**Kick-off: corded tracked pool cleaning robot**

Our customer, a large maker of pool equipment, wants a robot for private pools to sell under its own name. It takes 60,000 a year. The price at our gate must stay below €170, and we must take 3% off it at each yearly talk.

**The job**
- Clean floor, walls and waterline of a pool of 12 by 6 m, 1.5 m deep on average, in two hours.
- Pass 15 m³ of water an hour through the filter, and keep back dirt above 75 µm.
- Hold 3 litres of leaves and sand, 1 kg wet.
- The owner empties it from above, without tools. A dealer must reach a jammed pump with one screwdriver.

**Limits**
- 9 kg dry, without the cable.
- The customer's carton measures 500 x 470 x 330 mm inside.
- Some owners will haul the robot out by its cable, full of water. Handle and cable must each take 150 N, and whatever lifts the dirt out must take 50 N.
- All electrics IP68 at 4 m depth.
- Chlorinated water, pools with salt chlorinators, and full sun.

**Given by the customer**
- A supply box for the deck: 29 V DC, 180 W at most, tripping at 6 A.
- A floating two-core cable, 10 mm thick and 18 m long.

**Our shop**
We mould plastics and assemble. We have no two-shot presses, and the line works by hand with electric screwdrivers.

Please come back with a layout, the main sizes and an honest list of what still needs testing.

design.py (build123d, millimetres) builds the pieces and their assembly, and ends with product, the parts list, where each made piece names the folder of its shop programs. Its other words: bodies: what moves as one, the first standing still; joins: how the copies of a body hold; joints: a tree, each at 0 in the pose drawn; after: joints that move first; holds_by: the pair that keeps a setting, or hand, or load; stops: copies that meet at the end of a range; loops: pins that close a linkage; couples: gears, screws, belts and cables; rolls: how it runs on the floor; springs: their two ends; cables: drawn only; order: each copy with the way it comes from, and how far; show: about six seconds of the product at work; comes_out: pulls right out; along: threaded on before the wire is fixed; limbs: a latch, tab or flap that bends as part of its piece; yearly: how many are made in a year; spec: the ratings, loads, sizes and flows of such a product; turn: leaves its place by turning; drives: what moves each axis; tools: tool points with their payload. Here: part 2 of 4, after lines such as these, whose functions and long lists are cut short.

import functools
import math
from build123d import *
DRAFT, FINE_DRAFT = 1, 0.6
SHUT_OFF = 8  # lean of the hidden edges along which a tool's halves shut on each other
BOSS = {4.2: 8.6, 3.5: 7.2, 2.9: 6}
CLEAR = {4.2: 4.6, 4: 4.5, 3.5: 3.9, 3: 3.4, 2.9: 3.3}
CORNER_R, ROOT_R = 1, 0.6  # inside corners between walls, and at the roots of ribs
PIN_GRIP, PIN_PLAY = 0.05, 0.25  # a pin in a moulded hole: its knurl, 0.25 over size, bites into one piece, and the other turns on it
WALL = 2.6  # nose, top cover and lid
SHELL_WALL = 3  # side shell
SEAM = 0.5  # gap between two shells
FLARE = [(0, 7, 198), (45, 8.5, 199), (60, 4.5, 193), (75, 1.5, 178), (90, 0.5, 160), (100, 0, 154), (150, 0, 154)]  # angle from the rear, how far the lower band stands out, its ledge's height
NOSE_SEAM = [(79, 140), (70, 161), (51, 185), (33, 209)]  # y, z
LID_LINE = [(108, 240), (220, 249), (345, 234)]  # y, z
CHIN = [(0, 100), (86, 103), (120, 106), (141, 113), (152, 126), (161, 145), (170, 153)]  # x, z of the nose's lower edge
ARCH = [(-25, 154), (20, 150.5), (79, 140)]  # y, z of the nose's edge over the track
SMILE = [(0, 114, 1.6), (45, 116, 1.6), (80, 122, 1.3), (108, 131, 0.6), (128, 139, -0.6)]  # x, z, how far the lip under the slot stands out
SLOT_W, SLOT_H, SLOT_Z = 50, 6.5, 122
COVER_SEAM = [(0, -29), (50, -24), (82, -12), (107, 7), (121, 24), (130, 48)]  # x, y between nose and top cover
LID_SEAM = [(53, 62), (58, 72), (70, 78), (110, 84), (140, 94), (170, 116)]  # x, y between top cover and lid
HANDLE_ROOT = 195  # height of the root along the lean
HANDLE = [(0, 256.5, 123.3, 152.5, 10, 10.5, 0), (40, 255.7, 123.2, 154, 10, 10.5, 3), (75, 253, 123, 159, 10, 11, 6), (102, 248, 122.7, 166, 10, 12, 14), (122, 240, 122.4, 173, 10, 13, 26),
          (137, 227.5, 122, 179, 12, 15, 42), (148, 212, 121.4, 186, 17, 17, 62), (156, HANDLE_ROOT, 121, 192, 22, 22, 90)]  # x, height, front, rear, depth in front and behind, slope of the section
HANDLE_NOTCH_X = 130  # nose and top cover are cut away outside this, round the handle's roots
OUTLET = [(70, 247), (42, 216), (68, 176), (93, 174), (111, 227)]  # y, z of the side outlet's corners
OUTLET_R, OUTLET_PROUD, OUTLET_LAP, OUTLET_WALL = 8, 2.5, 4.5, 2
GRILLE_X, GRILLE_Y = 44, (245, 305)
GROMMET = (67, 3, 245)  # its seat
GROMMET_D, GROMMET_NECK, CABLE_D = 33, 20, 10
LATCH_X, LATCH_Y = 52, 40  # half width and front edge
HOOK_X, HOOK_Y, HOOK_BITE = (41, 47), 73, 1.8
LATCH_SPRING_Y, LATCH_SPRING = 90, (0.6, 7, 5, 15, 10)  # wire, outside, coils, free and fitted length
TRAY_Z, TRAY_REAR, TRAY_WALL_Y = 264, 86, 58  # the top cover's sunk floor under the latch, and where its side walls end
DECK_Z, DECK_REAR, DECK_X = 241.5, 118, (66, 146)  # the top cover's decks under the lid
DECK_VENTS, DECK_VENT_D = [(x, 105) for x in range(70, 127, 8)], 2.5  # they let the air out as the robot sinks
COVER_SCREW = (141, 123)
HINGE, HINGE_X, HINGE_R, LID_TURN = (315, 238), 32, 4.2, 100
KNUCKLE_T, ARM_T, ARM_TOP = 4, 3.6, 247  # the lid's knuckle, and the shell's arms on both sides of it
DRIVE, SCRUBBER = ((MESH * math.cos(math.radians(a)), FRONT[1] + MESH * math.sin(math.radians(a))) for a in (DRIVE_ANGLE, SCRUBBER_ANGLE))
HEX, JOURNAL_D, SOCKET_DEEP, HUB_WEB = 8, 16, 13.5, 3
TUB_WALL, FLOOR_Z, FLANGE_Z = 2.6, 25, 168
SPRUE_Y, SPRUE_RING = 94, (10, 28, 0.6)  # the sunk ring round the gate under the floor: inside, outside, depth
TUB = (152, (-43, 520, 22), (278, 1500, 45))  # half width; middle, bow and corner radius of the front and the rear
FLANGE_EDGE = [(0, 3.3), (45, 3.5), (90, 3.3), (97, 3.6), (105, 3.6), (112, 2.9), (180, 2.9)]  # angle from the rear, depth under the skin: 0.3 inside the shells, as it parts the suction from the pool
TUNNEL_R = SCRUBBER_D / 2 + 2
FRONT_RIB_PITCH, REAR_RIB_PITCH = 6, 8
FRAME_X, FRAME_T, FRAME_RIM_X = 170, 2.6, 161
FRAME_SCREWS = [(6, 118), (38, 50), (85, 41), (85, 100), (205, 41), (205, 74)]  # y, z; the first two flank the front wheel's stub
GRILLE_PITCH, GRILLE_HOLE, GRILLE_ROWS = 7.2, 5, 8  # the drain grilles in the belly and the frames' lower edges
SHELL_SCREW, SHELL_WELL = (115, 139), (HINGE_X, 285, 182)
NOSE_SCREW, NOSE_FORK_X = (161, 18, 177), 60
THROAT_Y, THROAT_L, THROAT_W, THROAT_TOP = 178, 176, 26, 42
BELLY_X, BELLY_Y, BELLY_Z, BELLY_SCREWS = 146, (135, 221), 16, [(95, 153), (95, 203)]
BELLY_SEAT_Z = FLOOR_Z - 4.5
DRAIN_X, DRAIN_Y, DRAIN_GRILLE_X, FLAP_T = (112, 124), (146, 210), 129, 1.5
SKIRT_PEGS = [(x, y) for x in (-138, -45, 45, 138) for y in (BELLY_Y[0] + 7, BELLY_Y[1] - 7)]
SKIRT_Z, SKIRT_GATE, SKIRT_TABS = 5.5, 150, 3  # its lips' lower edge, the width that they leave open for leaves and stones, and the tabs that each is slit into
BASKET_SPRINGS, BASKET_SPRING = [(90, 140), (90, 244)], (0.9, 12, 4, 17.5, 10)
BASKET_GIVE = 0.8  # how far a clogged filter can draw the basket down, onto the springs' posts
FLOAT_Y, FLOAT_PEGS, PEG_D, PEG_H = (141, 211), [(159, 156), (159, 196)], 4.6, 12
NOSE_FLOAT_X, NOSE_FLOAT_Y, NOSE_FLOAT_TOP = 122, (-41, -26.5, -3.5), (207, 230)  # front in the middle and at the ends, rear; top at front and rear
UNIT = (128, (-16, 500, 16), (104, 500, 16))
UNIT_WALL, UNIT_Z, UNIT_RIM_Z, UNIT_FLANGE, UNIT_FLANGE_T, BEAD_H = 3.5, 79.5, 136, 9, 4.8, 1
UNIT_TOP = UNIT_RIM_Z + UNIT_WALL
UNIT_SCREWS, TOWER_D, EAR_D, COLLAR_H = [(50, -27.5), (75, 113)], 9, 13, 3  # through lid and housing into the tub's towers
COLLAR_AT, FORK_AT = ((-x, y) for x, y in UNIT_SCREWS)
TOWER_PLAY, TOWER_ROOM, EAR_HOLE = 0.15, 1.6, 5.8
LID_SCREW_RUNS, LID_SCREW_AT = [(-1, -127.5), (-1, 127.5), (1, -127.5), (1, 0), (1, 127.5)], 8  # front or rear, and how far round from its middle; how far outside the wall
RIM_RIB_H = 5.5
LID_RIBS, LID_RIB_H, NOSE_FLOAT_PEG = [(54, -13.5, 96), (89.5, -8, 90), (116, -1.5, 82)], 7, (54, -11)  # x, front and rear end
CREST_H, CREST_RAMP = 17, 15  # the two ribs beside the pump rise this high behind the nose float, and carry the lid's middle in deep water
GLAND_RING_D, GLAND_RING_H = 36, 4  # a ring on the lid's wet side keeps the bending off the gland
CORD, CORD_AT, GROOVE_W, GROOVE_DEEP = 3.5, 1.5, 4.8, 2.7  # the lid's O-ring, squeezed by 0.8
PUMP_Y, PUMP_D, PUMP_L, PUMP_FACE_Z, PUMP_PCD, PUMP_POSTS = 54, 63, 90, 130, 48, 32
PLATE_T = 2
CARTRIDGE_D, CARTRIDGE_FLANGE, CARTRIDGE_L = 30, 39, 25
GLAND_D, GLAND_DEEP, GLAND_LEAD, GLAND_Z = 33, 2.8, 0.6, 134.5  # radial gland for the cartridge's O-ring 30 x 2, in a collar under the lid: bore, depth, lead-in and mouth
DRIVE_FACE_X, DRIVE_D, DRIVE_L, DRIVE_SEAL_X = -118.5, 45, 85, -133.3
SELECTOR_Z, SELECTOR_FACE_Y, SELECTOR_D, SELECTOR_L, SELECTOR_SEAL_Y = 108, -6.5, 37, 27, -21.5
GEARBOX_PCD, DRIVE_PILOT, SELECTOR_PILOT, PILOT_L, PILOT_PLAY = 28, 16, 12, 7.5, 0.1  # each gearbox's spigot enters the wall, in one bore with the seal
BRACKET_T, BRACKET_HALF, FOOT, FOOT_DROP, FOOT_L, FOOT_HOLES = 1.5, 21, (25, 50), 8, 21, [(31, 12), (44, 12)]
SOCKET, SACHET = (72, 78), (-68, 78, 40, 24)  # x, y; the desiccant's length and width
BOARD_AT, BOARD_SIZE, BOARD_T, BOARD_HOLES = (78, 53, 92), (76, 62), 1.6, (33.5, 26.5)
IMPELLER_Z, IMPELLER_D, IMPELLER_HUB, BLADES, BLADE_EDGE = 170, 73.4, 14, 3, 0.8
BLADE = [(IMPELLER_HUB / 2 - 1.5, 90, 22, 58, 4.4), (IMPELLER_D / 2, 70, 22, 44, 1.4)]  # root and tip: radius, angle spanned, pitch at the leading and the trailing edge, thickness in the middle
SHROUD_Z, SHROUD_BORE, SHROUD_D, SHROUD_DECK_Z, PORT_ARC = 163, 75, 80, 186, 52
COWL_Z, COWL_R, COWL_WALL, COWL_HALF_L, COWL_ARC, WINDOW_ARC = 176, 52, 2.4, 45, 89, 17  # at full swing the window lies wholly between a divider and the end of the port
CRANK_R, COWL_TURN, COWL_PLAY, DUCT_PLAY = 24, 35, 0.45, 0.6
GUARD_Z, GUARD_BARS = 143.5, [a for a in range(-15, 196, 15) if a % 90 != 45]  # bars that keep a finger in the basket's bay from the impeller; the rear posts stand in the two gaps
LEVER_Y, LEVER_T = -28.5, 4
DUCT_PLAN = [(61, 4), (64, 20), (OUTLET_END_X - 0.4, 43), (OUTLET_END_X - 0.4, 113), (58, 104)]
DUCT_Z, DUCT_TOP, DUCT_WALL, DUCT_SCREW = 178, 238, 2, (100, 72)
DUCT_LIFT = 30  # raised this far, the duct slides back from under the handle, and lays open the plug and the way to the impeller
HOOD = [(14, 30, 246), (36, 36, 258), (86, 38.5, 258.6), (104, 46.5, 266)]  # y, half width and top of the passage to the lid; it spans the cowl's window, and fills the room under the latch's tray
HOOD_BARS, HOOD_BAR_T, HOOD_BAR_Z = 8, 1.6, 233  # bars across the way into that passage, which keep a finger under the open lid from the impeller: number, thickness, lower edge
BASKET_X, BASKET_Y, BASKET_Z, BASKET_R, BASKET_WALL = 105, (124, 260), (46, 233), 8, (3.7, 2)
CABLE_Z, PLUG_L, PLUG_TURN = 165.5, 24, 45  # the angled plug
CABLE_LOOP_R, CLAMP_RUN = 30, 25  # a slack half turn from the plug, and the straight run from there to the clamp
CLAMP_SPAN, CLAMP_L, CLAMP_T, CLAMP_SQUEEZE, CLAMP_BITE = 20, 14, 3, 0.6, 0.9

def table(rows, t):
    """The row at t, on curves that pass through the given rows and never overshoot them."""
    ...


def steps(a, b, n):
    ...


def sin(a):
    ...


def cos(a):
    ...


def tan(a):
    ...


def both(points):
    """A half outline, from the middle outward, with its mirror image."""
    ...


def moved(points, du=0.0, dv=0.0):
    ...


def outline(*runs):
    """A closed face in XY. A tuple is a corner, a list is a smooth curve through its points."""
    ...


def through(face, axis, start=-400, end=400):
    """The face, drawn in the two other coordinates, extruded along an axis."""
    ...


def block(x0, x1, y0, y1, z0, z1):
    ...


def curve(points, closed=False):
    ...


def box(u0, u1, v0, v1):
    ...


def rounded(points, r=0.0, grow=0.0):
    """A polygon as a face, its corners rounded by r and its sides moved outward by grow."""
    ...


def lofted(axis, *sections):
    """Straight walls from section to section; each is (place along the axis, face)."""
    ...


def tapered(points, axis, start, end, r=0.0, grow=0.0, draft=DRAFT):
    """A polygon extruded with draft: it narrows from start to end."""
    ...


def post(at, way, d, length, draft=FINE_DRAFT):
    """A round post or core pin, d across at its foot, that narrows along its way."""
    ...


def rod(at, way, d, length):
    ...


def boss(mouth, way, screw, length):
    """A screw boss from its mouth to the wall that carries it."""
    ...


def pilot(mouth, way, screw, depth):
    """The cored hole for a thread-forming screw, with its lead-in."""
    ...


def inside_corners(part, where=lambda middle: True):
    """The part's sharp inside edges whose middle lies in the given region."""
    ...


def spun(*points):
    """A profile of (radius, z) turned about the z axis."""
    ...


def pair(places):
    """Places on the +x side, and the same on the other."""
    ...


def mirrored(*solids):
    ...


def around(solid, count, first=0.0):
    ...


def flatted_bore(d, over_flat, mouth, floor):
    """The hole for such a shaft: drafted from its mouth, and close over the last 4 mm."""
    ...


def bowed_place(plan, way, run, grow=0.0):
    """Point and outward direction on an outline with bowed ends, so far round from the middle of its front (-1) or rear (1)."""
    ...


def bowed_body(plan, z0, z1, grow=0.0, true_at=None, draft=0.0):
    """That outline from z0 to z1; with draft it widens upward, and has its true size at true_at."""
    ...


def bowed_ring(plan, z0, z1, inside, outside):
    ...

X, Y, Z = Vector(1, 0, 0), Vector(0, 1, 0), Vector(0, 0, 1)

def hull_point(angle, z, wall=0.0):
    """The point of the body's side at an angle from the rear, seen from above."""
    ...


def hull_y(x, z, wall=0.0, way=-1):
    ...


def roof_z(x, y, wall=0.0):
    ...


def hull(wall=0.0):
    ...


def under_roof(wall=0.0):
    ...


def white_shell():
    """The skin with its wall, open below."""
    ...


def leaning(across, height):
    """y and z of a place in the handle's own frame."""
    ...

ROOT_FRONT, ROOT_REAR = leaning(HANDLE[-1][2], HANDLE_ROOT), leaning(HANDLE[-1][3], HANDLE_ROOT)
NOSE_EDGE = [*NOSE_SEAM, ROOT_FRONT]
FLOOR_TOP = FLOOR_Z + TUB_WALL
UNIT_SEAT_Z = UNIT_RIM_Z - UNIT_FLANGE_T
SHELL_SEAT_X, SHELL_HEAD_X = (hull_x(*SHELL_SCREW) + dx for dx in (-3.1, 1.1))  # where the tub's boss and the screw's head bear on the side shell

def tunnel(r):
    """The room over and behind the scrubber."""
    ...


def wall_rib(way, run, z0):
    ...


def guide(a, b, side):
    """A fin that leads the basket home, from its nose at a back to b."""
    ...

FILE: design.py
def make_tub():
    gap = lambda a: table(FLANGE_EDGE, abs(a))[0] - table(FLARE, abs(a))[0] * min(max((table(FLARE, abs(a))[1] - FLANGE_Z + 4) / 9, 0), 1)
    throat = box(-THROAT_L / 2, THROAT_L / 2, THROAT_Y - THROAT_W / 2, THROAT_Y + THROAT_W / 2)
    towers = [(x, y, FLOOR_Z if y > 0 else SCRUBBER[1] + TUNNEL_R + 0.5) for x, y in pair(UNIT_SCREWS)]
    shell_x, frame_x, wall_x = SHELL_SEAT_X, FRAME_X - FRAME_T, TUB[0] - 0.5
    with BuildPart() as tub:
        add(bowed_body(TUB, FLOOR_Z, FLANGE_Z - 1, draft=DRAFT))
        fillet(tub.edges().group_by(Axis.Z)[0], 5)
        add([wall_rib(-1, FRONT_RIB_PITCH * k, 70) for k in range(-21, 22)] + [wall_rib(1, REAR_RIB_PITCH * k, FLOOR_Z + 8) for k in range(-30, 31) if abs(k) < 23 or abs(k) > 24])
        add(tunnel(TUNNEL_R), mode=Mode.SUBTRACT)
        add(Solid.extrude(Face(Wire(curve([hull_point(a, FLANGE_Z, gap(a)) for a in steps(-180, 180, 48)[:-1]], closed=True))), -Z * TUB_WALL))
        add(mirrored(*(boss((frame_x, *c), -X, 4.2, frame_x - wall_x) for c in FRAME_SCREWS), boss((shell_x, *SHELL_SCREW), -X, 4.2, shell_x - wall_x),
                     lofted("x", (wall_x, rounded(box(SHELL_SCREW[0] - 1.3, SHELL_SCREW[0] + 1.3, SHELL_SCREW[1], FLANGE_Z - 1))), (shell_x - 6, rounded(box(SHELL_SCREW[0] - 1, SHELL_SCREW[0] + 1, SHELL_SCREW[1], FLANGE_Z - 1))))))
        room = bowed_body(TUB, FLOOR_TOP, FLANGE_Z + 1, -TUB_WALL, FLOOR_Z, DRAFT)
        add(room.fillet(2, room.edges().group_by(Axis.Z)[0]) - tunnel(TUNNEL_R + TUB_WALL), mode=Mode.SUBTRACT)
        add([tapered(throat, "z", FLOOR_TOP - 1, THROAT_TOP, 2, 2.6, FINE_DRAFT)] + [post((x, y, UNIT_SEAT_Z), -Z, TOWER_D, 15, -DRAFT) for x, y, _ in towers] + [post((x, y, UNIT_SEAT_Z - 13), -Z, 13, UNIT_SEAT_Z - 14 - z, -DRAFT) for x, y, z in towers])
        coil_bore = BASKET_SPRING[1] - 2 * BASKET_SPRING[0]  # a collar at the post's foot holds the spring's end coil, and the other coils run clear
        spring_post = spun((0, 0), (coil_bore / 2 + 0.18, 0), (coil_bore / 2 + 0.18, 1.5), (coil_bore / 2 - 0.2, 2.5), (coil_bore / 2 - 0.35, BASKET_SPRING[4] - BASKET_GIVE), (0, BASKET_SPRING[4] - BASKET_GIVE))
        add([Pos(*c, FLOOR_TOP) * spring_post for c in pair(BASKET_SPRINGS)] + [boss((x, y, FLOOR_TOP + 7), -Z, 3.5, 8) for x, y in pair(BELLY_SCREWS)] + [boss(c, -Z, 4.2, c[2] - FLANGE_Z + 1) for c in pair([SHELL_WELL])])
        add(mirrored(*(guide((BASKET_X + 0.4, y), (wall_x - 0.3, y), 0) for _, y in BASKET_SPRINGS[:1]), guide((BASKET_X + 0.4, 232), (wall_x - 0.3, 232), 0), guide((60, BASKET_Y[1] + 0.4), (60, TUB[2][0] - 2.5), 0), guide((45, BASKET_Y[0] - 0.4), (45, 108), 3)))
        x, y, z = NOSE_SCREW
        add(mirrored(lofted("z", (FLANGE_Z - 1, rounded(box(x - 6.5, x + 6.5, y, y + TUB_WALL))), (z + 5, rounded(box(x - 6, x + 6, y, y + TUB_WALL)))) - through(outline((x - 2.4, z + 6), [(x - 2.2, z), (x, z - 2.2), (x + 2.2, z)], (x + 2.4, z + 6)), "y"),
                     *(post((*c, FLANGE_Z), Z, PEG_D, PEG_H) for c in FLOAT_PEGS)))
        add([tapered(throat, "z", THROAT_TOP + 1, FLOOR_Z - 1, 2, 0, -FINE_DRAFT), rod((-wall_x + 5, *DRIVE), -X, JOURNAL_D + 1.5, 12)] + [post((x, y, UNIT_SEAT_Z - 16), -Z, 8, UNIT_SEAT_Z - 14 - z, -DRAFT) for x, y, z in towers], mode=Mode.SUBTRACT)
        add([pilot((x, y, UNIT_SEAT_Z), -Z, 4.2, 18) for x, y, _ in towers] + [pilot((x, y, FLOOR_Z), Z, 3.5, 14) for x, y in pair(BELLY_SCREWS)] + [pilot(c, -Z, 4.2, 14.5) for c in pair([SHELL_WELL])]
            + [post((x, y, FLOOR_TOP), Z, 5.4, BASKET_SPRING[4], -DRAFT) for x, y in pair(BASKET_SPRINGS)], mode=Mode.SUBTRACT)
        add(mirrored(*(pilot((frame_x, *c), -X, 4.2, 14.5) for c in FRAME_SCREWS), pilot((shell_x, *SHELL_SCREW), -X, 4.2, shell_x - wall_x - 3),
                     through(rounded(box(*DRAIN_X, *DRAIN_Y), 2), "z", FLOOR_Z - 1, FLOOR_TOP + 1)), mode=Mode.SUBTRACT)
        inside, outside, deep = SPRUE_RING
        add(Pos(0, SPRUE_Y, FLOOR_Z) * spun((inside / 2, 0), (outside / 2, 0), (outside / 2 - deep, deep), (inside / 2 + deep, deep)), mode=Mode.SUBTRACT)
    return tub.part


FLAP_EDGE_X, FLAP_STUDS = DRAIN_X[0] - 4.5, (-20, 20)  # the drain flaps are clamped along this line


def make_intake_plate():
    plan, top = box(-BELLY_X, BELLY_X, *BELLY_Y), BELLY_Z + 2.5
    mouth = box(-THROAT_L / 2, THROAT_L / 2, THROAT_Y - THROAT_W / 2, THROAT_Y + THROAT_W / 2)
    with BuildPart() as plate:
        add(tapered(plan, "z", FLOOR_Z, BELLY_Z, 5, draft=3))
        add(tapered(plan, "z", FLOOR_Z + 1, top, 5, -2.4, 3), mode=Mode.SUBTRACT)
        add([tapered(mouth, "z", top - 1, FLOOR_Z, 2, 4.4, 12)] + [post((x, y, top - 1), Z, 12, FLOOR_Z - top + 1, 2) for x, y in pair(BELLY_SCREWS)])
        add(mirrored(tapered(box(FLAP_EDGE_X - 1.5, FLAP_EDGE_X + 1.5, DRAIN_Y[0] - 3, DRAIN_Y[1] + 3), "z", top - 1, FLOOR_Z - FLAP_T + 0.2), *(rod((FLAP_EDGE_X, THROAT_Y + dy, top + 3), Z, 2.8, FLOOR_Z - top - 3.2) for dy in FLAP_STUDS)))
        add([tapered(mouth, "z", BELLY_Z - 1, FLOOR_Z + 1, 2, 2.6, 12)] + [s for x, y in pair(BELLY_SCREWS) for s in (post((x, y, BELLY_Z - 1), Z, 7.8, BELLY_SEAT_Z - BELLY_Z + 1, 2), rod((x, y, BELLY_Z), Z, CLEAR[3.5], 12))], mode=Mode.SUBTRACT)
        with Locations(*((side * DRAIN_GRILLE_X, THROAT_Y, top - 1) for side in (1, -1))):
            with GridLocations(GRILLE_PITCH, GRILLE_PITCH, 4, GRILLE_ROWS):
                Box(GRILLE_HOLE, GRILLE_HOLE, 4, mode=Mode.SUBTRACT)  # the two grilles
        add([rod((x, y, BELLY_Z - 1), Z, 3.6, 5) for x, y in SKIRT_PEGS], mode=Mode.SUBTRACT)
    return plate.part


def make_intake_skirt():
    """Soft strips round the intake, which make the water sweep the floor on its way in. The pegs' heads are pulled through the plate."""
    foot, side_x, top = BELLY_Z - 1.6, 106, BELLY_Z + 2.5
    rows = (BELLY_Y[0] + 7, BELLY_Y[1] - 7)
    with BuildPart() as skirt:
        add([block(2 - BELLY_X, BELLY_X - 2, y - 4.5, y + 4.5, foot, BELLY_Z) for y in rows] + mirrored(block(side_x - 2, side_x + 3, *rows, foot, BELLY_Z)))
        tabs = lambda a, b: [(p + 0.6, q - 0.6) for p, q in zip(steps(a, b, SKIRT_TABS), steps(a, b, SKIRT_TABS)[1:])]
        lips = [*(box(*run, y - 0.9, y + 0.9) for y in rows for run in tabs(SKIRT_GATE / 2, BELLY_X - 3)), *(box(side_x - 0.4, side_x + 1.4, *run) for run in tabs(rows[0] + 2, rows[1] - 2))]
        add(mirrored(*(tapered(lip, "z", foot + 0.5, SKIRT_Z, draft=2) for lip in lips)))
        add([Pos(c) * spun((0, foot + 0.5), (1.85, foot + 0.5), (1.85, top), (2.3, top), (2.3, top + 0.5), (1.2, top + 2.5), (0, top + 2.5)) for c in SKIRT_PEGS])
    return skirt.part


def flap_pattern():
    """The drain flap's outline and holes."""
    return box(-4.8, DRAIN_X[1] + 2.5 - FLAP_EDGE_X, DRAIN_Y[0] - 4 - THROAT_Y, DRAIN_Y[1] + 4 - THROAT_Y), [(0, dy) for dy in FLAP_STUDS]


def flap(corners, holes):
    with BuildPart() as sheet:
        extrude(rounded(corners, 2), FLAP_T)
        add([rod((*c, 0), Z, 3, FLAP_T) for c in holes], mode=Mode.SUBTRACT)
    return sheet.part


def make_drain_flap():
    return flap(*flap_pattern())


def peg_hole(at):
    return rod(at, Z, PEG_D - 0.3, PEG_H + 2)


def make_side_float():
    half, mid = (FLOAT_Y[1] - FLOAT_Y[0]) / 2, sum(FLOAT_Y) / 2
    with BuildPart() as foam:
        add(lofted("z", (0, rounded(box(-43, 11, -half, half), 5)), (58, rounded(box(-41, -5, 1.5 - half, half - 1.5), 4))))
        add([peg_hole((0, y - mid, 0)) for _, y in FLOAT_PEGS], mode=Mode.SUBTRACT)
    return foam.part


def make_nose_float():
    """It bridges the selector's lever, and lets a driver through to the unit's front screws."""
    (middle, ends, rear), low = NOSE_FLOAT_Y, UNIT_TOP + LID_RIB_H
    plan = lambda less: outline([(less - NOSE_FLOAT_X, ends + less), (0, middle + less), (NOSE_FLOAT_X - less, ends + less)], (NOSE_FLOAT_X - less, rear - less / 3), (less - NOSE_FLOAT_X, rear - less / 3))
    with BuildPart() as foam:
        add(lofted("z", (low, plan(0)), (NOSE_FLOAT_TOP[1], plan(3))))
        add(through(rounded([(middle, NOSE_FLOAT_TOP[0]), (rear, NOSE_FLOAT_TOP[1]), (rear, 260), (middle, 260)]), "x"), mode=Mode.SUBTRACT)
        add(through(rounded([(-28, low - 9), (28, low - 9), (25, low + 25), (-25, low + 25)], 5), "y"), mode=Mode.SUBTRACT)
        add(mirrored(peg_hole((*NOSE_FLOAT_PEG, low)), post((UNIT_SCREWS[0][0], UNIT_SCREWS[0][1] + 2, low), Z, 13, 90)), mode=Mode.SUBTRACT)
    return foam.part


def coil(wire, outside, coils, free, fitted):
    with BuildPart() as spring:
        with BuildSketch():
            Circle(outside / 2)
            Circle(outside / 2 - wire, mode=Mode.SUBTRACT)
        extrude(amount=fitted)
    return spring.part


def make_basket_spring():
    return coil(*BASKET_SPRING)


def make_latch_spring():
    return coil(*LATCH_SPRING)


# ======== Sealed motor unit

PUMP_POST_PLACES = [(a * PUMP_POSTS, PUMP_Y + b * PUMP_POSTS) for a in (1, -1) for b in (1, -1)]
DRIVE_PLACE = Plane((DRIVE_FACE_X, *DRIVE), x_dir=Y, z_dir=-X).location  # a gearmotor's face
SELECTOR_PLACE = Plane((0, SELECTOR_FACE_Y, SELECTOR_Z), x_dir=X, z_dir=-Y).location
FOOT_SEATS = [(place * Pos(u, v, BRACKET_T - w)).position for place, v in ((DRIVE_PLACE, FOOT_DROP + BRACKET_T), (SELECTOR_PLACE, -FOOT_DROP - BRACKET_T)) for u, w in FOOT_HOLES]
BOARD_SEATS = [(BOARD_AT[0] + a * BOARD_HOLES[0], BOARD_AT[1] + b * BOARD_HOLES[1], BOARD_AT[2]) for a in (1, -1) for b in (1, -1)]
GEARBOX_HOLES = [(GEARBOX_PCD / 2 * cos(a), GEARBOX_PCD / 2 * sin(a)) for a in (45, 135, 225, 315)]
PUMP_HOLES = [(PUMP_PCD / 2 * cos(a), PUMP_PCD / 2 * sin(a)) for a in (45, 135, 225, 315)]
PLUG_PLACE = Pos(*SOCKET, CABLE_Z) * Rot(0, 0, PLUG_TURN)  # the cable leaves along its x
CABLE_LOOP = [(PLUG_PLACE * Pos(PLUG_L + CABLE_LOOP_R * sin(a), CABLE_LOOP_R * (cos(a) - 1))).position for a in steps(0, 180, 4)]
CLAMP_PLACE = PLUG_PLACE * Pos(PLUG_L - CLAMP_RUN, -2 * CABLE_LOOP_R) * Rot(0, 0, 90)  # the cable runs along its y
WEAR_SCREWS, CLAMP_SCREWS = pair([(43, 0)]), [(CLAMP_PLACE * Pos(s * CLAMP_SPAN / 2, 0)).position for s in (1, -1)]
LID_SCREWS = [bowed_place(UNIT, way, run, LID_SCREW_AT) for way, run in LID_SCREW_RUNS]  # place and way out
SEAL_SEATS = [((DRIVE_SEAL_X, *DRIVE), X, 10, 22), ((0, SELECTOR_SEAL_Y, SELECTOR_Z), Y, 6, 16)]  # mouth, way in, shaft and outside of the seal
PILOT_BORES = [d + PILOT_PLAY for d in (DRIVE_PILOT, SELECTOR_PILOT)]
SEAL_W = 7
SEAL_SIDES = [block(-200, -UNIT[0] + 2, DRIVE[0] - 16, DRIVE[0] + 16, DRIVE[1] - 16, UNIT_SEAT_Z + 1.5), block(-13, 13, -100, UNIT[1][0] + 2, SELECTOR_Z - 13, UNIT_SEAT_Z + 1.5)]  # the wall round each seal


def ears(z0, z1):
    """The lugs for the screws, alike on housing and lid."""
    return [*(through(rounded(box(x - EAR_D / 2, x + EAR_D / 2, y + math.copysign(EAR_D / 2, y), y - math.copysign(11, y)), EAR_D / 2 - 0.5), "z", z0, z1) for x, y in pair(UNIT_SCREWS)),
            *(rod(at + Z * z0, Z, BOSS[3.5] + 1.4, z1 - z0) for at, _ in LID_SCREWS)]


def gusset(at, out, wall, start, deep):
    """A rib under the housing's flange, from start inside a screw to the wall."""
    side = through(rounded([(-start, 1), (-start - 0.1, -deep), (-wall - 1.5, -deep - wall), (-wall - 1.5, 1)]), "y", -2, 2)
    return Plane(at + Z * UNIT_SEAT_Z, x_dir=out, z_dir=Z) * (side & tapered(box(-40, 0, -1.3, 1.3), "z", 1, -30, draft=FINE_DRAFT))


def make_motor_housing():
    floor, well_d, well_z = UNIT_Z + UNIT_WALL, PUMP_D + 2, PUMP_FACE_Z - PUMP_L - 7
    with BuildPart() as housing:
        add(bowed_body(UNIT, UNIT_Z, UNIT_RIM_Z - 1, 0, UNIT_RIM_Z, DRAFT))
        chamfer(housing.edges().group_by(Axis.Z)[0], 3)
        add(bowed_body(UNIT, UNIT_SEAT_Z, UNIT_RIM_Z, UNIT_FLANGE))
        fillet(inside_corners(housing.part), CORNER_R)
        add(bowed_ring(UNIT, UNIT_SEAT_Z - BEAD_H, UNIT_SEAT_Z + 1, UNIT_FLANGE - 1.8, UNIT_FLANGE).cut(*SEAL_SIDES))
        add(ears(UNIT_SEAT_Z, UNIT_RIM_Z) + [post((*COLLAR_AT, UNIT_SEAT_Z), -Z, EAR_D - 0.2, COLLAR_H)] + [post(at + Z * UNIT_SEAT_Z, -Z, BOSS[3.5] + 0.2, 9) for at, _ in LID_SCREWS])
        add([gusset(at, out, LID_SCREW_AT, 2.5, 6) for at, out in LID_SCREWS] + [gusset(Vector(x, y), Y * math.copysign(1, y), 14.5, TOWER_D / 2 + 1, COLLAR_H - 0.5) for x, y in pair(UNIT_SCREWS)])
        add([post((*c, UNIT_SEAT_Z), -Z, TOWER_D + (TOWER_PLAY if c == COLLAR_AT else TOWER_ROOM), COLLAR_H + 0.1, -3) for c in pair(UNIT_SCREWS)] + [pilot(at + Z * UNIT_RIM_Z, -Z, 3.5, 15) for at, _ in LID_SCREWS], mode=Mode.SUBTRACT)
        cheek = tapered(box((TOWER_D + TOWER_PLAY) / 2, EAR_D / 2 - 0.1, -3.5, 1.5), "z", 0, -COLLAR_H, draft=3)
        add([Pos(*FORK_AT, UNIT_SEAT_Z) * s for s in mirrored(cheek)])
        add([post((0, PUMP_Y, UNIT_Z + 1), -Z, well_d + 2 * UNIT_WALL + 1.8, UNIT_Z + 1 - well_z + UNIT_WALL, DRAFT)] + [tapered(box(x - 1.3, x + 1.3, 22, 87), "z", UNIT_Z + 1, UNIT_Z - 8) for x in (-100, -76, -52, 52, 76, 100)])
        fillet(inside_corners(housing.part, lambda p: p.Z < UNIT_Z + 0.1), CORNER_R)
        add([post(mouth, way, outside + 6.4, SEAL_W + 1, -DRAFT) for mouth, way, _, outside in SEAL_SEATS])
        room = bowed_body(UNIT, floor, UNIT_RIM_Z + 1, -UNIT_WALL, UNIT_RIM_Z, DRAFT)
        add([room.chamfer(1, None, room.edges().group_by(Axis.Z)[0]), post((0, PUMP_Y, well_z), Z, well_d, floor - well_z + 1, -DRAFT)], mode=Mode.SUBTRACT)
        add(bowed_ring(UNIT, UNIT_RIM_Z - GROOVE_DEEP, UNIT_RIM_Z + 1, CORD_AT - GROOVE_W / 2, CORD_AT + GROOVE_W / 2), mode=Mode.SUBTRACT)
        add([boss(p, -Z, 3.5, p.Z - floor + 1) for p in FOOT_SEATS] + [boss(p, -Z, 2.9, p[2] - floor + 1) for p in BOARD_SEATS])
        fillet([e for e in inside_corners(housing.part, lambda p: p.Z < floor + 0.1) if e.is_closed], CORNER_R)
        x, y, length, width = SACHET
        pocket = box(x - length / 2, x + length / 2, y - width / 2, y + width / 2)  # the desiccant is wedged in here
        add(tapered(pocket, "z", floor - 1, floor + 6, 3, 1.9) - tapered(pocket, "z", floor + 7, floor, 3, -0.15))
        add(tapered(box(DRIVE_FACE_X + 58, DRIVE_FACE_X + 60.6, DRIVE[0] - 14, DRIVE[0] + 14), "z", floor - 1, floor + 5) - rod((DRIVE_FACE_X, *DRIVE), X, DRIVE_D, DRIVE_L))  # saddle under the drive motor
        add([pilot(p, -Z, 3.5, min(p.Z - floor, 26)) for p in FOOT_SEATS] + [pilot(p, -Z, 2.9, p[2] - floor + 0.3) for p in BOARD_SEATS] + [rod((x, y, UNIT_RIM_Z), -Z, EAR_HOLE, 6) for x, y in pair(UNIT_SCREWS)], mode=Mode.SUBTRACT)
        add([s for (mouth, way, _, outside), bore in zip(SEAL_SEATS, PILOT_BORES) for s in (rod(mouth, way, outside, SEAL_W), rod(mouth, way, bore, 11), Solid.make_cone(outside / 2 + 0.4, outside / 2 - 0.1, 1.2, Plane(Vector(mouth) - way * 0.1, z_dir=way)))], mode=Mode.SUBTRACT)
    return housing.part


def cable_tooth(y, z, side):
    """A ridge across the clamp's bore, from its top (1) or its bottom (-1)."""
    return through(rounded([(y + dy, z + side * dz) for dy, dz in ((-1.2, 0.6), (-0.3, -CLAMP_BITE), (0.3, -CLAMP_BITE), (1.2, 0.6))]), "x", -3.4, 3.4)


def make_motor_lid():
    under = PUMP_FACE_Z + PLATE_T
    with BuildPart() as lid:
        add([bowed_body(UNIT, UNIT_RIM_Z, UNIT_TOP, UNIT_FLANGE), bowed_ring(UNIT, UNIT_RIM_Z - 2.8, UNIT_RIM_Z + 1, -UNIT_WALL - 2.3, -UNIT_WALL - 0.3)])
        add(ears(UNIT_RIM_Z, UNIT_TOP))
        rim = bowed_body(UNIT, UNIT_TOP - 1, UNIT_TOP + RIM_RIB_H, 1.4, UNIT_TOP, -DRAFT) - bowed_body(UNIT, UNIT_TOP - 2, UNIT_TOP + RIM_RIB_H + 1, -1.4, UNIT_TOP, DRAFT)
        add(rim - tapered(box(-3, 3, PUMP_Y, 120), "z", UNIT_TOP + RIM_RIB_H + 1, UNIT_TOP))  # stiffens the edge between the screws; its gap drains the lid
        rib = lambda x, y0, y1, h: tapered(box(x - 1.3, x + 1.3, y0, y1), "z", UNIT_TOP - 1, UNIT_TOP + h)
        add([rib(*place, LID_RIB_H) for place in pair(LID_RIBS)])
        front, rear = NOSE_FLOAT_Y[2] + 0.5, LID_RIBS[0][2]
        crest = rounded([(front, LID_RIB_H), (front + CREST_RAMP, CREST_H), (rear - CREST_RAMP, CREST_H), (rear, LID_RIB_H)])
        add(mirrored(rib(*LID_RIBS[0], CREST_H) & through(Pos(0, UNIT_TOP) * crest, "x")))
        add(mirrored(post((*NOSE_FLOAT_PEG, UNIT_TOP), Z, PEG_D + 0.15, LID_RIB_H + PEG_H)))
        r, half = CABLE_D / 2, CLAMP_L / 2  # the cable's cradle, cored from the dry side
        cradle = tapered(box(-r - 2.9, r + 2.9, -half - 0.3, half + 0.3), "z", UNIT_TOP - 1 - CABLE_Z, 0, 2, draft=FINE_DRAFT) - rod((0, -20, 0), Y, CABLE_D, 40)
        add([CLAMP_PLACE * (cradle + cable_tooth(0, -r, -1))] + [boss(c, -Z, 3.5, CABLE_Z - UNIT_TOP + 1) for c in CLAMP_SCREWS])
        add(CLAMP_PLACE * tapered(box(-r, r, 2.5 - half, half - 2.5), "z", UNIT_RIM_Z - CABLE_Z, -r - 2.6, 1, draft=FINE_DRAFT), mode=Mode.SUBTRACT)
        add([boss((x, y, SHROUD_Z), -Z, 3.5, SHROUD_Z - UNIT_TOP + 1) for x, y in PUMP_POST_PLACES] + [boss((x, y, under), Z, 3.5, 5) for x, y in PUMP_POST_PLACES])
        add(mirrored(boss((*DUCT_SCREW, DUCT_Z), -Z, 4.2, 16), post((*DUCT_SCREW, DUCT_Z - 14), -Z, 13, DUCT_Z - 13 - UNIT_TOP, -DRAFT)) + [boss((x, PUMP_Y + y, UNIT_TOP - 11.5), Z, 2.9, 9) for x, y in WEAR_SCREWS])
        add([pilot((x, y, SHROUD_Z), -Z, 3.5, 14) for x, y in PUMP_POST_PLACES] + [pilot((x, y, under), Z, 3.5, 12.5) for x, y in PUMP_POST_PLACES] + [pilot(c, -Z, 3.5, CABLE_Z - UNIT_TOP - 1) for c in CLAMP_SCREWS], mode=Mode.SUBTRACT)
        add(mirrored(pilot((*DUCT_SCREW, DUCT_Z), -Z, 4.2, 14), post((*DUCT_SCREW, DUCT_Z - 17), -Z, 7, DUCT_Z - 16 - UNIT_RIM_Z, -DRAFT)) + [pilot((x, PUMP_Y + y, UNIT_TOP), -Z, 2.9, 9.3) for x, y in WEAR_SCREWS], mode=Mode.SUBTRACT)
        add(post((0, PUMP_Y, UNIT_TOP - 1), -Z, CARTRIDGE_FLANGE, UNIT_TOP - 1 - GLAND_Z, DRAFT))
        gland = spun((0, 0), (GLAND_D / 2 + GLAND_LEAD * tan(30), 0), (GLAND_D / 2, GLAND_LEAD), (GLAND_D / 2, GLAND_DEEP), (0, GLAND_DEEP))
        add([rod((0, PUMP_Y, under), Z, CARTRIDGE_D + 0.2, 12), Pos(0, PUMP_Y, GLAND_Z) * gland, rod((*SOCKET, under), Z, 20.3, 12)], mode=Mode.SUBTRACT)
        add(post((0, PUMP_Y, UNIT_TOP), Z, GLAND_RING_D, GLAND_RING_H, DRAFT) - post((0, PUMP_Y, UNIT_TOP), Z, CARTRIDGE_D + 0.2, GLAND_RING_H, -DRAFT))
        add([rod((*c, under), Z, EAR_HOLE, 8) for c in pair(UNIT_SCREWS)] + [rod(at + Z * under, Z, CLEAR[3.5], 8) for at, _ in LID_SCREWS], mode=Mode.SUBTRACT)
    return lid.part


def make_lid_clip():
    """It holds the flanges together between the screws. x points outward from their edge, y up from their middle. The back stands off, so that the jaws spring over the housing's bead; a lip takes the tool that prises it off."""
    top, t, back, r, barb = (UNIT_TOP - UNIT_SEAT_Z) / 2, 2.4, 3, 1.2, 0.8
    low = -top - BEAD_H
    corner = lambda y, radius, *turns: [(back - r + radius * cos(a), y + radius * sin(a)) for a in turns]
    upper = [corner(top - r, r, 0, 45, 90), (-5.3, top), (-7.3, top + 0.6), (-7.3, top + 2), (-2, top + t), corner(top - r, r + t, 90, 45, 0)]
    lip = [(back + t, low - t - 2), (back + t - 1.8, low - t - 2), (back + t - 1.8, low - t)]
    lower = [(-2, low - t), (-5.5, low - 1.8), (-5.5, low - 0.6), (-2.9, low + barb), (-2.1, low + barb), (-1.8, low), corner(low + r, r, -90, -45, 0)]
    with BuildPart() as clip:
        extrude(outline(*upper, *lip, *lower), 9, taper=FINE_DRAFT)
        mirror(about=Plane.XY)
    return clip.part

def make_cable_clamp():
    """A saddle that squeezes the cable into its cradle; its two teeth flank the cradle's one."""
    r, half, long = CABLE_D / 2, CLAMP_SPAN / 2 + 4, CLAMP_L / 2
    with BuildPart() as clamp:
        add(block(-half - 1, half + 1, -long - 1, long + 1, 0, CLAMP_T))
        add(through(outline((-r - 1.6, 0), [(-r - 1.5, CLAMP_T), (0, r + CLAMP_T - CLAMP_SQUEEZE), (r + 1.5, CLAMP_T)], (r + 1.6, 0)), "y", -long - 1, long + 1))
        add(tapered(box(-half, half, -long, long), "z", 0, r + CLAMP_T + 1, 3), mode=Mode.INTERSECT)
        add(rod((0, -CLAMP_L, -CLAMP_SQUEEZE), Y, CABLE_D, 2 * CLAMP_L), mode=Mode.SUBTRACT)
        add([cable_tooth(y, r - CLAMP_SQUEEZE, 1) for y in (-long / 2, long / 2)])
        add(mirrored(rod((CLAMP_SPAN / 2, 0, 0), Z, CLEAR[3.5], CLAMP_T)), mode=Mode.SUBTRACT)
    return clamp.part


def motor_bracket(spigot):
    """z is the motor's axis; the motor's face bears on z = 0."""
    r = BRACKET_T
    foot = outline((FOOT_DROP - r, 0), (FOOT_DROP - r, r), [(FOOT_DROP - r + 2 * r * sin(a), -r + 2 * r * cos(a)) for a in (0, 45, 90)], (FOOT_DROP + r, r - FOOT_L), (FOOT_DROP, r - FOOT_L), [(FOOT_DROP - r + r * sin(a), -r + r * cos(a)) for a in (90, 45, 0)])
    with BuildPart() as bracket:
        extrude(outline(*BRACKET_LEG), r)
        add(through(foot, "x", *FOOT))
        add([rod((0, 0, 0), Z, spigot + PILOT_PLAY, r)] + [rod((*c, 0), Z, CLEAR[3], r) for c in GEARBOX_HOLES] + [rod((u, FOOT_DROP, r - w), Y, CLEAR[3.5], r) for u, w in FOOT_HOLES], mode=Mode.SUBTRACT)
    return bracket.part


def make_drive_bracket():
    return motor_bracket(DRIVE_PILOT)


def make_selector_bracket():
    return motor_bracket(SELECTOR_PILOT).mirror(Plane.XZ)


BRACKET_LEG = [(-BRACKET_HALF, 5 - BRACKET_HALF), (5 - BRACKET_HALF, -BRACKET_HALF), (FOOT[0], -BRACKET_HALF), (FOOT[1], -8), (FOOT[1], FOOT_DROP - BRACKET_T), (FOOT[0], FOOT_DROP - BRACKET_T), (FOOT[0], 3),
               (BRACKET_HALF + 1, 3), (BRACKET_HALF + 1, BRACKET_HALF - 5), (BRACKET_HALF - 4, BRACKET_HALF), (5 - BRACKET_HALF, BRACKET_HALF), (-BRACKET_HALF, BRACKET_HALF - 5)]
PUMP_PLATE = (2 * PUMP_POSTS + 12, 2 * PUMP_POSTS + 12, 5, [(0, 0, 25.1), *((x, y, CLEAR[4]) for x, y in PUMP_HOLES), *((x, y - PUMP_Y, CLEAR[3.5]) for x, y in PUMP_POST_PLACES)])  # length, width, corner, holes
WEAR_PLATE, WEAR_T = (96, 50, 4, [(0, 0, GLAND_RING_D + 0.6), *((x, y, CLEAR[2.9]) for x, y in WEAR_SCREWS)]), 1  # keeps the grit that swirls under the impeller off the lid


def pierced_plate(length, width, corner, holes, thickness):
    with BuildPart() as plate:
        with BuildSketch():
            RectangleRounded(length, width, corner)
            for x, y, d in holes:
                with Locations((x, y)):
                    Circle(d / 2, mode=Mode.SUBTRACT)
        extrude(amount=thickness)
    return plate.part


def make_pump_plate():
    return pierced_plate(*PUMP_PLATE, PLATE_T)


def make_wear_plate():
    return pierced_plate(*WEAR_PLATE, WEAR_T)


def make_control_board():
    return pierced_plate(*BOARD_SIZE, 2, [(x - BOARD_AT[0], y - BOARD_AT[1], 3.2) for x, y, _ in BOARD_SEATS], BOARD_T)


CARTRIDGE_SEAT, CARTRIDGE_FLANGE_T = 22, GLAND_Z - PUMP_FACE_Z - PLATE_T  # bearing 608 below, two seals 8 x 22 x 7 above
CARTRIDGE_BORES, CARTRIDGE_WEB_D = (7.5, 2 * SEAL_W + 0.5), 17


def make_seal_cartridge():
    seat, body, top = CARTRIDGE_SEAT / 2, CARTRIDGE_D / 2, CARTRIDGE_L
    with BuildPart() as cartridge:
        add(spun((seat + 0.5, 0), (CARTRIDGE_FLANGE / 2 - 0.3, 0), (CARTRIDGE_FLANGE / 2, 0.3), (CARTRIDGE_FLANGE / 2, CARTRIDGE_FLANGE_T), (body, CARTRIDGE_FLANGE_T),
                 (body, top - 0.8), (body - 0.8, top), (seat + 0.5, top), (seat, top - 0.5), (seat, top - CARTRIDGE_BORES[1]), (CARTRIDGE_WEB_D / 2, top - CARTRIDGE_BORES[1]), (CARTRIDGE_WEB_D / 2, CARTRIDGE_BORES[0]), (seat, CARTRIDGE_BORES[0]), (seat, 0.5)))
    return cartridge.part


# ======== Pump and flow selector

PUMP_SHAFT_L, PUMP_FLAT = 14, 5.2  # the 6 mm end that carries the impeller


def make_impeller():
    """It turns clockwise, seen from above. A blade's pitch grows from its leading to its trailing edge, and it thins toward both."""
    half = (PUMP_SHAFT_L + HUB_WEB) / 2

    def section(u):
        """A blade from root to tip, at u from its leading (-0.5) to its trailing edge (0.5)."""
        ends = []
        for r, span, first, last, thick in BLADE:
            z, t = half - 1 + span / 360 * u * (first + last + (last - first) * u) / 2, thick - (thick - BLADE_EDGE) * 4 * u * u
            ends.append([(r * cos(span * u), r * sin(span * u), z + dz) for dz in (-t / 2, t / 2)])
        return Wire.make_polygon(ends[0][::-1] + ends[1])

    with BuildPart() as impeller:
        add([post((0, 0, half), way, IMPELLER_HUB, half) for way in (Z, -Z)])
        add(around(Solid.make_loft([section(u) for u in steps(-0.5, 0.5, 6)]), BLADES))
        add([flatted_bore(6, PUMP_FLAT, -1, PUMP_SHAFT_L), rod((0, 0, 0), Z, CLEAR[3], 20)], mode=Mode.SUBTRACT)
    return impeller.part


def drafted_slab(half):
    """The room between two end faces, so far from the pump's axis at the height of the cowl's."""
    return through(rounded([(-half - 40 * tan(FINE_DRAFT), -40), (half + 40 * tan(FINE_DRAFT), -40), (half - 60 * tan(FINE_DRAFT), 60), (-half + 60 * tan(FINE_DRAFT), 60)]), "x", -80, 80)


def make_shroud():
    """The tube round the impeller, and above it the drum on which the cowl swings. Built about the cowl's axis, y."""
    foot, deck, r, half = SHROUD_Z - COWL_Z, SHROUD_DECK_Z - COWL_Z, COWL_R - COWL_PLAY, COWL_HALF_L - COWL_WALL - COWL_PLAY - 0.2
    under, port, well_r = deck - COWL_WALL, r * sin(PORT_ARC) - 0.3, PUMP_POSTS * math.sqrt(2)
    with BuildPart() as shroud:
        add(rod((0, -60, 0), Y, 2 * r, 120) & drafted_slab(half) & block(1 - r, r - 1, -60, 60, under, 60))
        add(mirrored(tapered(box(port + COWL_WALL, 60, -50, 50), "z", under, under + 14) & rod((0, -60, 0), Y, 2 * (r - COWL_WALL), 120) & drafted_slab(half - COWL_WALL)), mode=Mode.SUBTRACT)
        add(post((0, 0, foot), Z, SHROUD_D, under - foot, -FINE_DRAFT))
        add(around(tapered(box(SHROUD_BORE / 2 - 4, well_r + 5.8, -5.6, 5.6), "z", under, foot, 5, draft=FINE_DRAFT), 4, 45))
        add(around(tapered(box(-4.7, 4.7, SHROUD_BORE / 2 - 1, half + 0.3), "z", deck, foot, draft=FINE_DRAFT), 2))  # the cowl's pivots and end bearings
        bar = tapered(box(SHROUD_BORE / 2 + 0.1, half - 0.35, -1.4, 1.4), "z", under + 0.5, GUARD_Z - COWL_Z, draft=FINE_DRAFT)
        add([bar.rotate(Axis.Z, a) for a in GUARD_BARS])
        add([post((0, 0, foot - 1), Z, SHROUD_BORE, deck - foot + 2, -FINE_DRAFT), tapered(box(-port, port, COWL_WALL - half, half - COWL_WALL), "z", deck, 60, 3, draft=-FINE_DRAFT), rod((0, -60, 0), Y, 4 - PIN_GRIP, 120)], mode=Mode.SUBTRACT)
        add(around(post((well_r, 0, foot + 3), Z, 7.1, deck - foot, -FINE_DRAFT) + rod((well_r, 0, foot), Z, CLEAR[3.5], 4), 4, 45), mode=Mode.SUBTRACT)
    return shroud.part


def make_cowl():
    """The barrel that swings over the shroud and turns its window to the top outlet or a side jet."""
    out = COWL_R + COWL_WALL
    arc = lambda r: [(r * sin(a), r * cos(a)) for a in (-COWL_ARC, 0, COWL_ARC)]
    edge = arc(out)[2]
    with BuildPart() as cowl:
        add(through(outline(arc(out), (9, -7), (-9, -7)), "y", -50, 50))
        add(through(outline((9, -6), [(5, -CRANK_R), (0, -CRANK_R - 5), (-5, -CRANK_R)], (-9, -6)), "y", -50, 0))
        add(drafted_slab(COWL_HALF_L), mode=Mode.INTERSECT)
        add(through(outline(arc(COWL_R), (edge[0] - 2, -40), (2 - edge[0], -40)), "y", -50, 50) & drafted_slab(COWL_HALF_L - COWL_WALL), mode=Mode.SUBTRACT)
        fillet(inside_corners(cowl.part, lambda p: p.Z > 0), CORNER_R)
        add(rod((0, 0.6 - COWL_HALF_L - 2, -CRANK_R), -Y, 9.6, 11) + rod((0, 1 - COWL_HALF_L, -CRANK_R), -Y, 9.6, 3))
        half = COWL_R * sin(WINDOW_ARC)
        add([tapered(box(-half, half, 6.5 - COWL_HALF_L, COWL_HALF_L - 6.5), "z", 40, 60, 10, draft=-2), rod((0, -60, 0), Y, 4 + PIN_PLAY, 120), rod((0, -COWL_HALF_L - 0.5, -CRANK_R), -Y, 5 - PIN_GRIP, 20)], mode=Mode.SUBTRACT)
    return cowl.part


LEVER_SHAFT_END = LEVER_Y - LEVER_T + 2.5


def make_selector_lever():
    """z points forward from the lever's rear face, y up. The slot has room for the unit's lid to sag in deep water."""
    near = COWL_Z - CRANK_R - SELECTOR_Z
    far, slot = math.hypot(CRANK_R * sin(COWL_TURN), COWL_Z - CRANK_R * cos(COWL_TURN) - SELECTOR_Z) + 2, (5 + PIN_PLAY) / 2
    with BuildPart() as lever:
        add(through(outline([(-7, 0), (0, -7), (7, 0)], [(7, far), (0, far + 7), (-7, far)]), "z", 0, LEVER_T))
        add(post((0, 0, 0), -Z, 13, SELECTOR_SEAL_Y - 0.5 - LEVER_Y))
        add([through(outline([(-slot, near - 3), (0, near - 3 - slot), (slot, near - 3)], [(slot, far), (0, far + slot), (-slot, far)]), "z", -1, 5), flatted_bore(6, 5, LEVER_Y - SELECTOR_SEAL_Y, LEVER_Y - LEVER_SHAFT_END), rod((0, 0, 0), Z, CLEAR[3], 5),
             tapered(box(-4.4, 4.4, 9, near - 8), "z", 5, 2, 2, draft=3)], mode=Mode.SUBTRACT)
    return lever.part


DUCT_RIM = DUCT_Z + DUCT_WALL
DUCT_OUTLINE = DUCT_PLAN + [(-x, y) for x, y in DUCT_PLAN[::-1]]


def hood(grow, past=0.0):
    """The passage from the middle chamber back to the lid, with round corners; grown, its wall."""
    rows = [(HOOD[0][0] - grow, *HOOD[0][1:]), *HOOD[1:]] + [(HOOD[-1][0] + past, HOOD[-1][1] + past * tan(5), HOOD[-1][2] + past * tan(1))] * bool(past)
    section = lambda half, low, top: rounded([(-half, low), (half, low), (half - (top - low) * tan(2), top), ((top - low) * tan(2) - half, top)], 0 if grow else 1.3)
    body = lofted("y", *((y, section(half + grow, DUCT_TOP + 1.1 - (y - HOOD[0][0]) * tan(0.7) - grow * 1.2, top + grow)) for y, half, top in rows))
    return body if grow else body.fillet(CORNER_R, body.faces().sort_by(Axis.Y)[0].edges())


def duct_port(side):
    return through(rounded(OUTLET, OUTLET_R, -OUTLET_LAP - OUTLET_WALL) & rounded(box(48, 108, DUCT_RIM + 2.5, DUCT_TOP - 4)), "x", *sorted((side * (DUCT_PLAN[2][0] - 5), side * 220)))


def duct_arch():
    """The notch in the duct's front that passes over the cowl; the cowl's end face covers it."""
    return rod((0, 0, COWL_Z - DUCT_LIFT), Y, 2 * (COWL_R + COWL_WALL + DUCT_PLAY), 12)


def make_duct():
    divider_x, roof = (COWL_R + COWL_WALL) * sin(WINDOW_ARC), DUCT_TOP - DUCT_WALL
    y0, y1 = DUCT_PLAN[0][1], DUCT_PLAN[-1][1]
    with BuildPart() as duct:
        add(tapered(DUCT_OUTLINE, "z", DUCT_RIM, DUCT_TOP, 5, draft=FINE_DRAFT))
        add(hood(DUCT_WALL) & block(-60, 60, 0, y1 - 0.8, DUCT_TOP - 1, 300))
        fillet(inside_corners(duct.part, lambda p: p.Y < y1 - 2), CORNER_R)
        add(tapered(DUCT_OUTLINE, "z", DUCT_RIM - 1, roof, 5, -DUCT_WALL, FINE_DRAFT), mode=Mode.SUBTRACT)
        low = COWL_Z + math.sqrt((COWL_R + COWL_WALL + DUCT_PLAY) ** 2 - divider_x ** 2)
        add(mirrored(tapered(box(divider_x, divider_x + 2.6, y0 + 1.5, y1 - 1.5), "z", roof + 1, low), post((*DUCT_SCREW, DUCT_RIM), Z, 12.6, roof + 1 - DUCT_RIM, -FINE_DRAFT)))
        fillet(inside_corners(duct.part, lambda p: p.Z < DUCT_TOP - 1), CORNER_R)
        bars = steps(HOOD[0][0] + 2 - HOOD_BAR_T / 2, y1 - 4 + HOOD_BAR_T / 2, HOOD_BARS + 1)
        add([tapered(box(-divider_x - 1, divider_x + 1, y - 0.75 * HOOD_BAR_T, y + 0.75 * HOOD_BAR_T), "z", roof + 1, HOOD_BAR_Z) for y in bars[1:-1]])  # the slots trim them to their thickness
        slots = [tapered(box(0.8 - divider_x, divider_x - 0.8, a + HOOD_BAR_T / 2, b - HOOD_BAR_T / 2), "z", HOOD_BAR_Z - 1, DUCT_TOP + 1.8, 1, draft=FINE_DRAFT) for a, b in zip(bars, bars[1:])]
        add([hood(0, 5), *slots, duct_port(1), duct_port(-1), duct_arch()], mode=Mode.SUBTRACT)
        add(mirrored(post((*DUCT_SCREW, DUCT_RIM + DUCT_WALL), Z, 8.8, 62, -FINE_DRAFT), rod((*DUCT_SCREW, DUCT_Z), Z, CLEAR[4.2], 8)), mode=Mode.SUBTRACT)
    return duct.part


def make_duct_floor():
    out, half = COWL_R + COWL_WALL + DUCT_PLAY, COWL_HALF_L + DUCT_PLAY
    drum = lambda r, length: rod((0, -60, 0), Y, 2 * r, 120) & drafted_slab(length)
    with BuildPart() as floor:
        add(through(rounded(DUCT_OUTLINE, 5), "z", DUCT_Z, DUCT_RIM))
        add(through(rounded(DUCT_OUTLINE, 5, -DUCT_WALL - 0.15), "z", DUCT_Z, DUCT_RIM + 2))  # the tongue that locates the ultrasonic weld; the ridge that melts is not drawn
        add(through(rounded(DUCT_OUTLINE, 5, -DUCT_WALL - 1.8), "z", DUCT_RIM, DUCT_RIM + 3), mode=Mode.SUBTRACT)
        add(block(-out - 1, out + 1, 0, 110, DUCT_RIM, DUCT_RIM + 3), mode=Mode.SUBTRACT)
        # A collar hugs the cowl up to the end of the port, so that the idle side stays shut off from the suction at full swing.
        add(Pos(COWL_AT) * (drum(out + DUCT_WALL, half + DUCT_WALL + 0.25) & block(-70, 70, -60, 60, DUCT_Z + 1 - COWL_Z, out * cos(PORT_ARC - 1))))
        fillet(inside_corners(floor.part, lambda p: abs(p.X) < out + DUCT_WALL + 0.5 and abs(p.Y - PUMP_Y) < 5 and p.Z > DUCT_RIM - 0.1), CORNER_R)
        mouth = tapered(box(-out * sin(PORT_ARC), out * sin(PORT_ARC), -60, 60), "z", 20, 50, grow=0.25) & drafted_slab(half)
        add([Pos(COWL_AT) * (drum(out, half) + mouth), duct_arch()] + mirrored(rod((*DUCT_SCREW, DUCT_Z), Z, CLEAR[4.2], 8)), mode=Mode.SUBTRACT)
    return floor.part


# ======== Shells

GROMMET_SLOT = GROMMET_NECK / 2 + 0.5  # half width of the slot through which the cable enters the top cover
COVER_TAB_X = (-40, 30)


def pedestal():
    """The grommet's seat, where it stands above the roof, with its room below."""
    x, y, z = GROMMET
    return post((x, y, z), -Z, GROMMET_D + 2, 22, -2), post((x, y, z - WALL), -Z, GROMMET_D + 2 - 2 * WALL, 30, -2)


def make_nose():
    lip = []
    for x, z, proud in both(SMILE):
        low = table(CHIN, abs(x))[0] - 3
        lip.append(Wire.make_polygon([(x, hull_y(x, h) + dy, h) for h, dy in ((low, 0.25 - proud * 0.6), (z, -proud), (z + 4.5, 0.7), (z + 4.5, 1.6), (low, 1.6))]))
    seat, room = pedestal()
    gx, gy, gz = GROMMET
    sx, sy, sz = NOSE_SCREW
    behind = outline(moved(NOSE_EDGE, -SEAM), leaning(HANDLE[-1][2] - 5.5, HANDLE_ROOT + 25), (120, 300), (120, 80), (NOSE_SEAM[0][0] - SEAM, 80))
    with BuildPart() as nose:
        add(white_shell())
        add(through(outline(both(moved(COVER_SEAM, 0, -SEAM))[::-1], (-COVER_SEAM[-1][0], 100), (-200, 100), (-200, -90), (200, -90), (200, 100), (COVER_SEAM[-1][0], 100)), "z"), mode=Mode.INTERSECT)
        add(Solid.make_loft(lip))
        add(mirrored(through(behind, "x", HANDLE_NOTCH_X - 1, 200)), mode=Mode.SUBTRACT)
        add(through(outline(both(CHIN), (CHIN[-1][0], 80), (-CHIN[-1][0], 80)), "y"), mode=Mode.SUBTRACT)
        add(mirrored(through(outline(ARCH, (120, 80), (-25, 80)), "x", CHIN[-1][0] - 2, 200)), mode=Mode.SUBTRACT)
        tongue = block(gx - GROMMET_SLOT + 0.3, gx + GROMMET_SLOT - 0.3, gy - 30, gy - 4, 200, 300)  # closes the top cover's cable slot
        add((((under_roof() - under_roof(WALL)) & tongue) + ((seat & tongue) - under_roof(WALL / 2)) - room - rod((gx, gy, 200), Z, GROMMET_NECK, 80)) & block(0, 100, table(COVER_SEAM, gx)[0] - 6, 20, 200, 300))
        forks = [tapered(box(x - 8, x + 8, z, z + 2), "y", -60, hull_y(x, FLANGE_Z, SHELL_WALL) + 6, draft=FINE_DRAFT) for x, _ in pair([(NOSE_FORK_X, 0)]) for z in (FLANGE_Z + 0.1, FLANGE_Z - TUB_WALL - 2.1)]
        add(Compound([*mirrored(boss((sx, sy, sz), -Y, 3.5, 35)), *forks]) & hull(WALL / 2))
        add(mirrored(pilot((sx, sy, sz), -Y, 3.5, 19)), mode=Mode.SUBTRACT)
        add(through(rounded(box(-SLOT_W / 2, SLOT_W / 2, SLOT_Z - SLOT_H / 2, SLOT_Z + SLOT_H / 2), 1.2), "y", -80, -40), mode=Mode.SUBTRACT)
        dimple = outline([(-SLOT_W, SLOT_Z - 1), (0, SLOT_Z + SLOT_H / 2 + 2), (SLOT_W, SLOT_Z - 1)], [(SLOT_W, SLOT_Z - 1), (0, SLOT_Z - SLOT_H / 2 - 0.8), (-SLOT_W, SLOT_Z - 1)])
        add(through(dimple, "y", -80, -40) - hull(0.8), mode=Mode.SUBTRACT)
    return nose.part


def make_top_cover():
    gx, gy, gz = GROMMET
    seat, room = pedestal()
    rear = lambda dy: moved(LID_SEAM, 0, dy - SEAM)
    notch = [(HANDLE_NOTCH_X, ROOT_REAR[0] + 1), (170, ROOT_REAR[0] + 1)]
    plan = lambda dy: outline(both(moved(COVER_SEAM, 0, 0.5 - dy)), *notch, rear(dy)[::-1], [(-x, y) for x, y in rear(dy)], *((-x, y) for x, y in notch[::-1]))
    behind = lambda dy: outline(rear(dy), (170, 140), (LID_SEAM[0][0], 140))
    (x0, x1), lean = DECK_X, (300 - DECK_Z) * tan(SHUT_OFF)
    decks = [(x0, 60), (x1, 60), (x1, COVER_SCREW[1] + 6), (COVER_SCREW[0] - 7, COVER_SCREW[1] + 6), (COVER_SCREW[0] - 14, DECK_REAR), (x0, DECK_REAR)]
    tray = box(-LATCH_X - 0.8, LATCH_X + 0.8, LATCH_Y - 0.8, 120)
    edges = [(x, table(COVER_SEAM, abs(x))[0]) for x in COVER_TAB_X]
    tab_z = lambda x, y: roof_z(x, y - 7, WALL) - 0.6
    with BuildPart() as cover:
        add(white_shell())
        add(mirrored(lofted("z", (DECK_Z, behind(0.5 - WALL)), (300, behind(-0.5 - WALL))) & through(rounded([(x0 - lean, 300), (x0, DECK_Z), (x1, DECK_Z), (x1 + lean, 300)]), "y", 0, 110) & under_roof(WALL / 2)))  # webs along the lid's seam
        add([tapered(box(x - 6, x + 6, y - 3, y + 2.8), "z", roof_z(x, y + 1, 1.4), tab_z(x, y) - 2.2) for x, y in edges])
        add(lofted("z", (215, plan(0.6)), (300, plan(-0.3))), mode=Mode.INTERSECT)
        add(mirrored(through(outline((ROOT_REAR[0], ROOT_REAR[1] + SEAM), (LID_LINE[0][0], LID_LINE[0][1] + SEAM), (130, 240), (130, 80), (ROOT_REAR[0], 80)), "x", 147, 200)), mode=Mode.SUBTRACT)
        add([block(x - 5, x + 5, y - 6, y + 2, tab_z(x, y) - 2, tab_z(x, y)) for x, y in edges])  # tabs under the nose's edge
        add(mirrored(through(rounded(decks), "z", DECK_Z, DECK_Z + WALL) & through(behind(-0.8), "z")))  # decks under the lid
        # the tray that the latch hooks into
        add(tapered(tray, "z", 300, TRAY_Z - WALL, 3, 2.8) & through(rounded([(0, DECK_Z), (TRAY_WALL_Y - (TRAY_Z - DECK_Z) * tan(SHUT_OFF), DECK_Z), (TRAY_WALL_Y + (300 - TRAY_Z) * tan(SHUT_OFF), 300), (0, 300)]), "x") & under_roof(WALL * 0.6))
        add(through(rounded(box(1 - LATCH_X, LATCH_X - 1, 55, TRAY_REAR), 2), "z", TRAY_Z - WALL, TRAY_Z))
        add([tapered(tray, "z", 300, TRAY_Z, 3, 0.6)] + mirrored(block(HOOK_X[0] - 1.5, HOOK_X[1] + 1.5, HOOK_Y - 0.3, TRAY_REAR - 4, 250, TRAY_Z + 1)), mode=Mode.SUBTRACT)
        fillet(inside_corners(cover.part, lambda p: x0 < abs(p.X) < x1 - 10 and p.Y > 60), CORNER_R)
        fillet(inside_corners(cover.part, lambda p: abs(p.X) < x0 and LATCH_Y - 5 < p.Y < TRAY_WALL_Y - 3), CORNER_R)
        # the grommet's seat, half pedestal and half hollow
        add(seat - under_roof(WALL / 2))
        add(post((0, 0, gz - WALL), Z, GROMMET_D + 2 * WALL, 35, -14).rotate(Axis.Z, -90).translate((gx, gy, 0)) & under_roof(WALL / 2))
        add(rod((gx, gy, gz - WALL), Z, GROMMET_D + 1, WALL))
        add([room, post((gx, gy, gz), Z, GROMMET_D + 1.4, 40, -14), rod((gx, gy, 200), Z, GROMMET_NECK, 80), block(gx - GROMMET_SLOT, gx + GROMMET_SLOT, -40, gy - 3.7, 200, 300)], mode=Mode.SUBTRACT)
        add(mirrored(rod((*COVER_SCREW, DECK_Z), Z, CLEAR[3.5], WALL), *(rod((*c, DECK_Z), Z, DECK_VENT_D, WALL) for c in DECK_VENTS)), mode=Mode.SUBTRACT)
    return cover.part


def about(pivot, points, turn):
    y, z = pivot
    return [(y + (u - y) * cos(turn) - (v - z) * sin(turn), z + (u - y) * sin(turn) + (v - z) * cos(turn)) for u, v in points]


GRILLE = box(-GRILLE_X, GRILLE_X, *GRILLE_Y)
STOP_Y = HINGE[0] + 7  # the pads on the lid's tongue, which come up under the shell's arms
ARM_X = (KNUCKLE_T + ARM_T) / 2 + 0.3  # from the knuckle to the middle of an arm
DRIFT_D = 5.5  # the holes through which the hinge pins are driven
LATCH_LUG_X = (HOOK_X[0] - 5.4, HOOK_X[0] - 0.4)
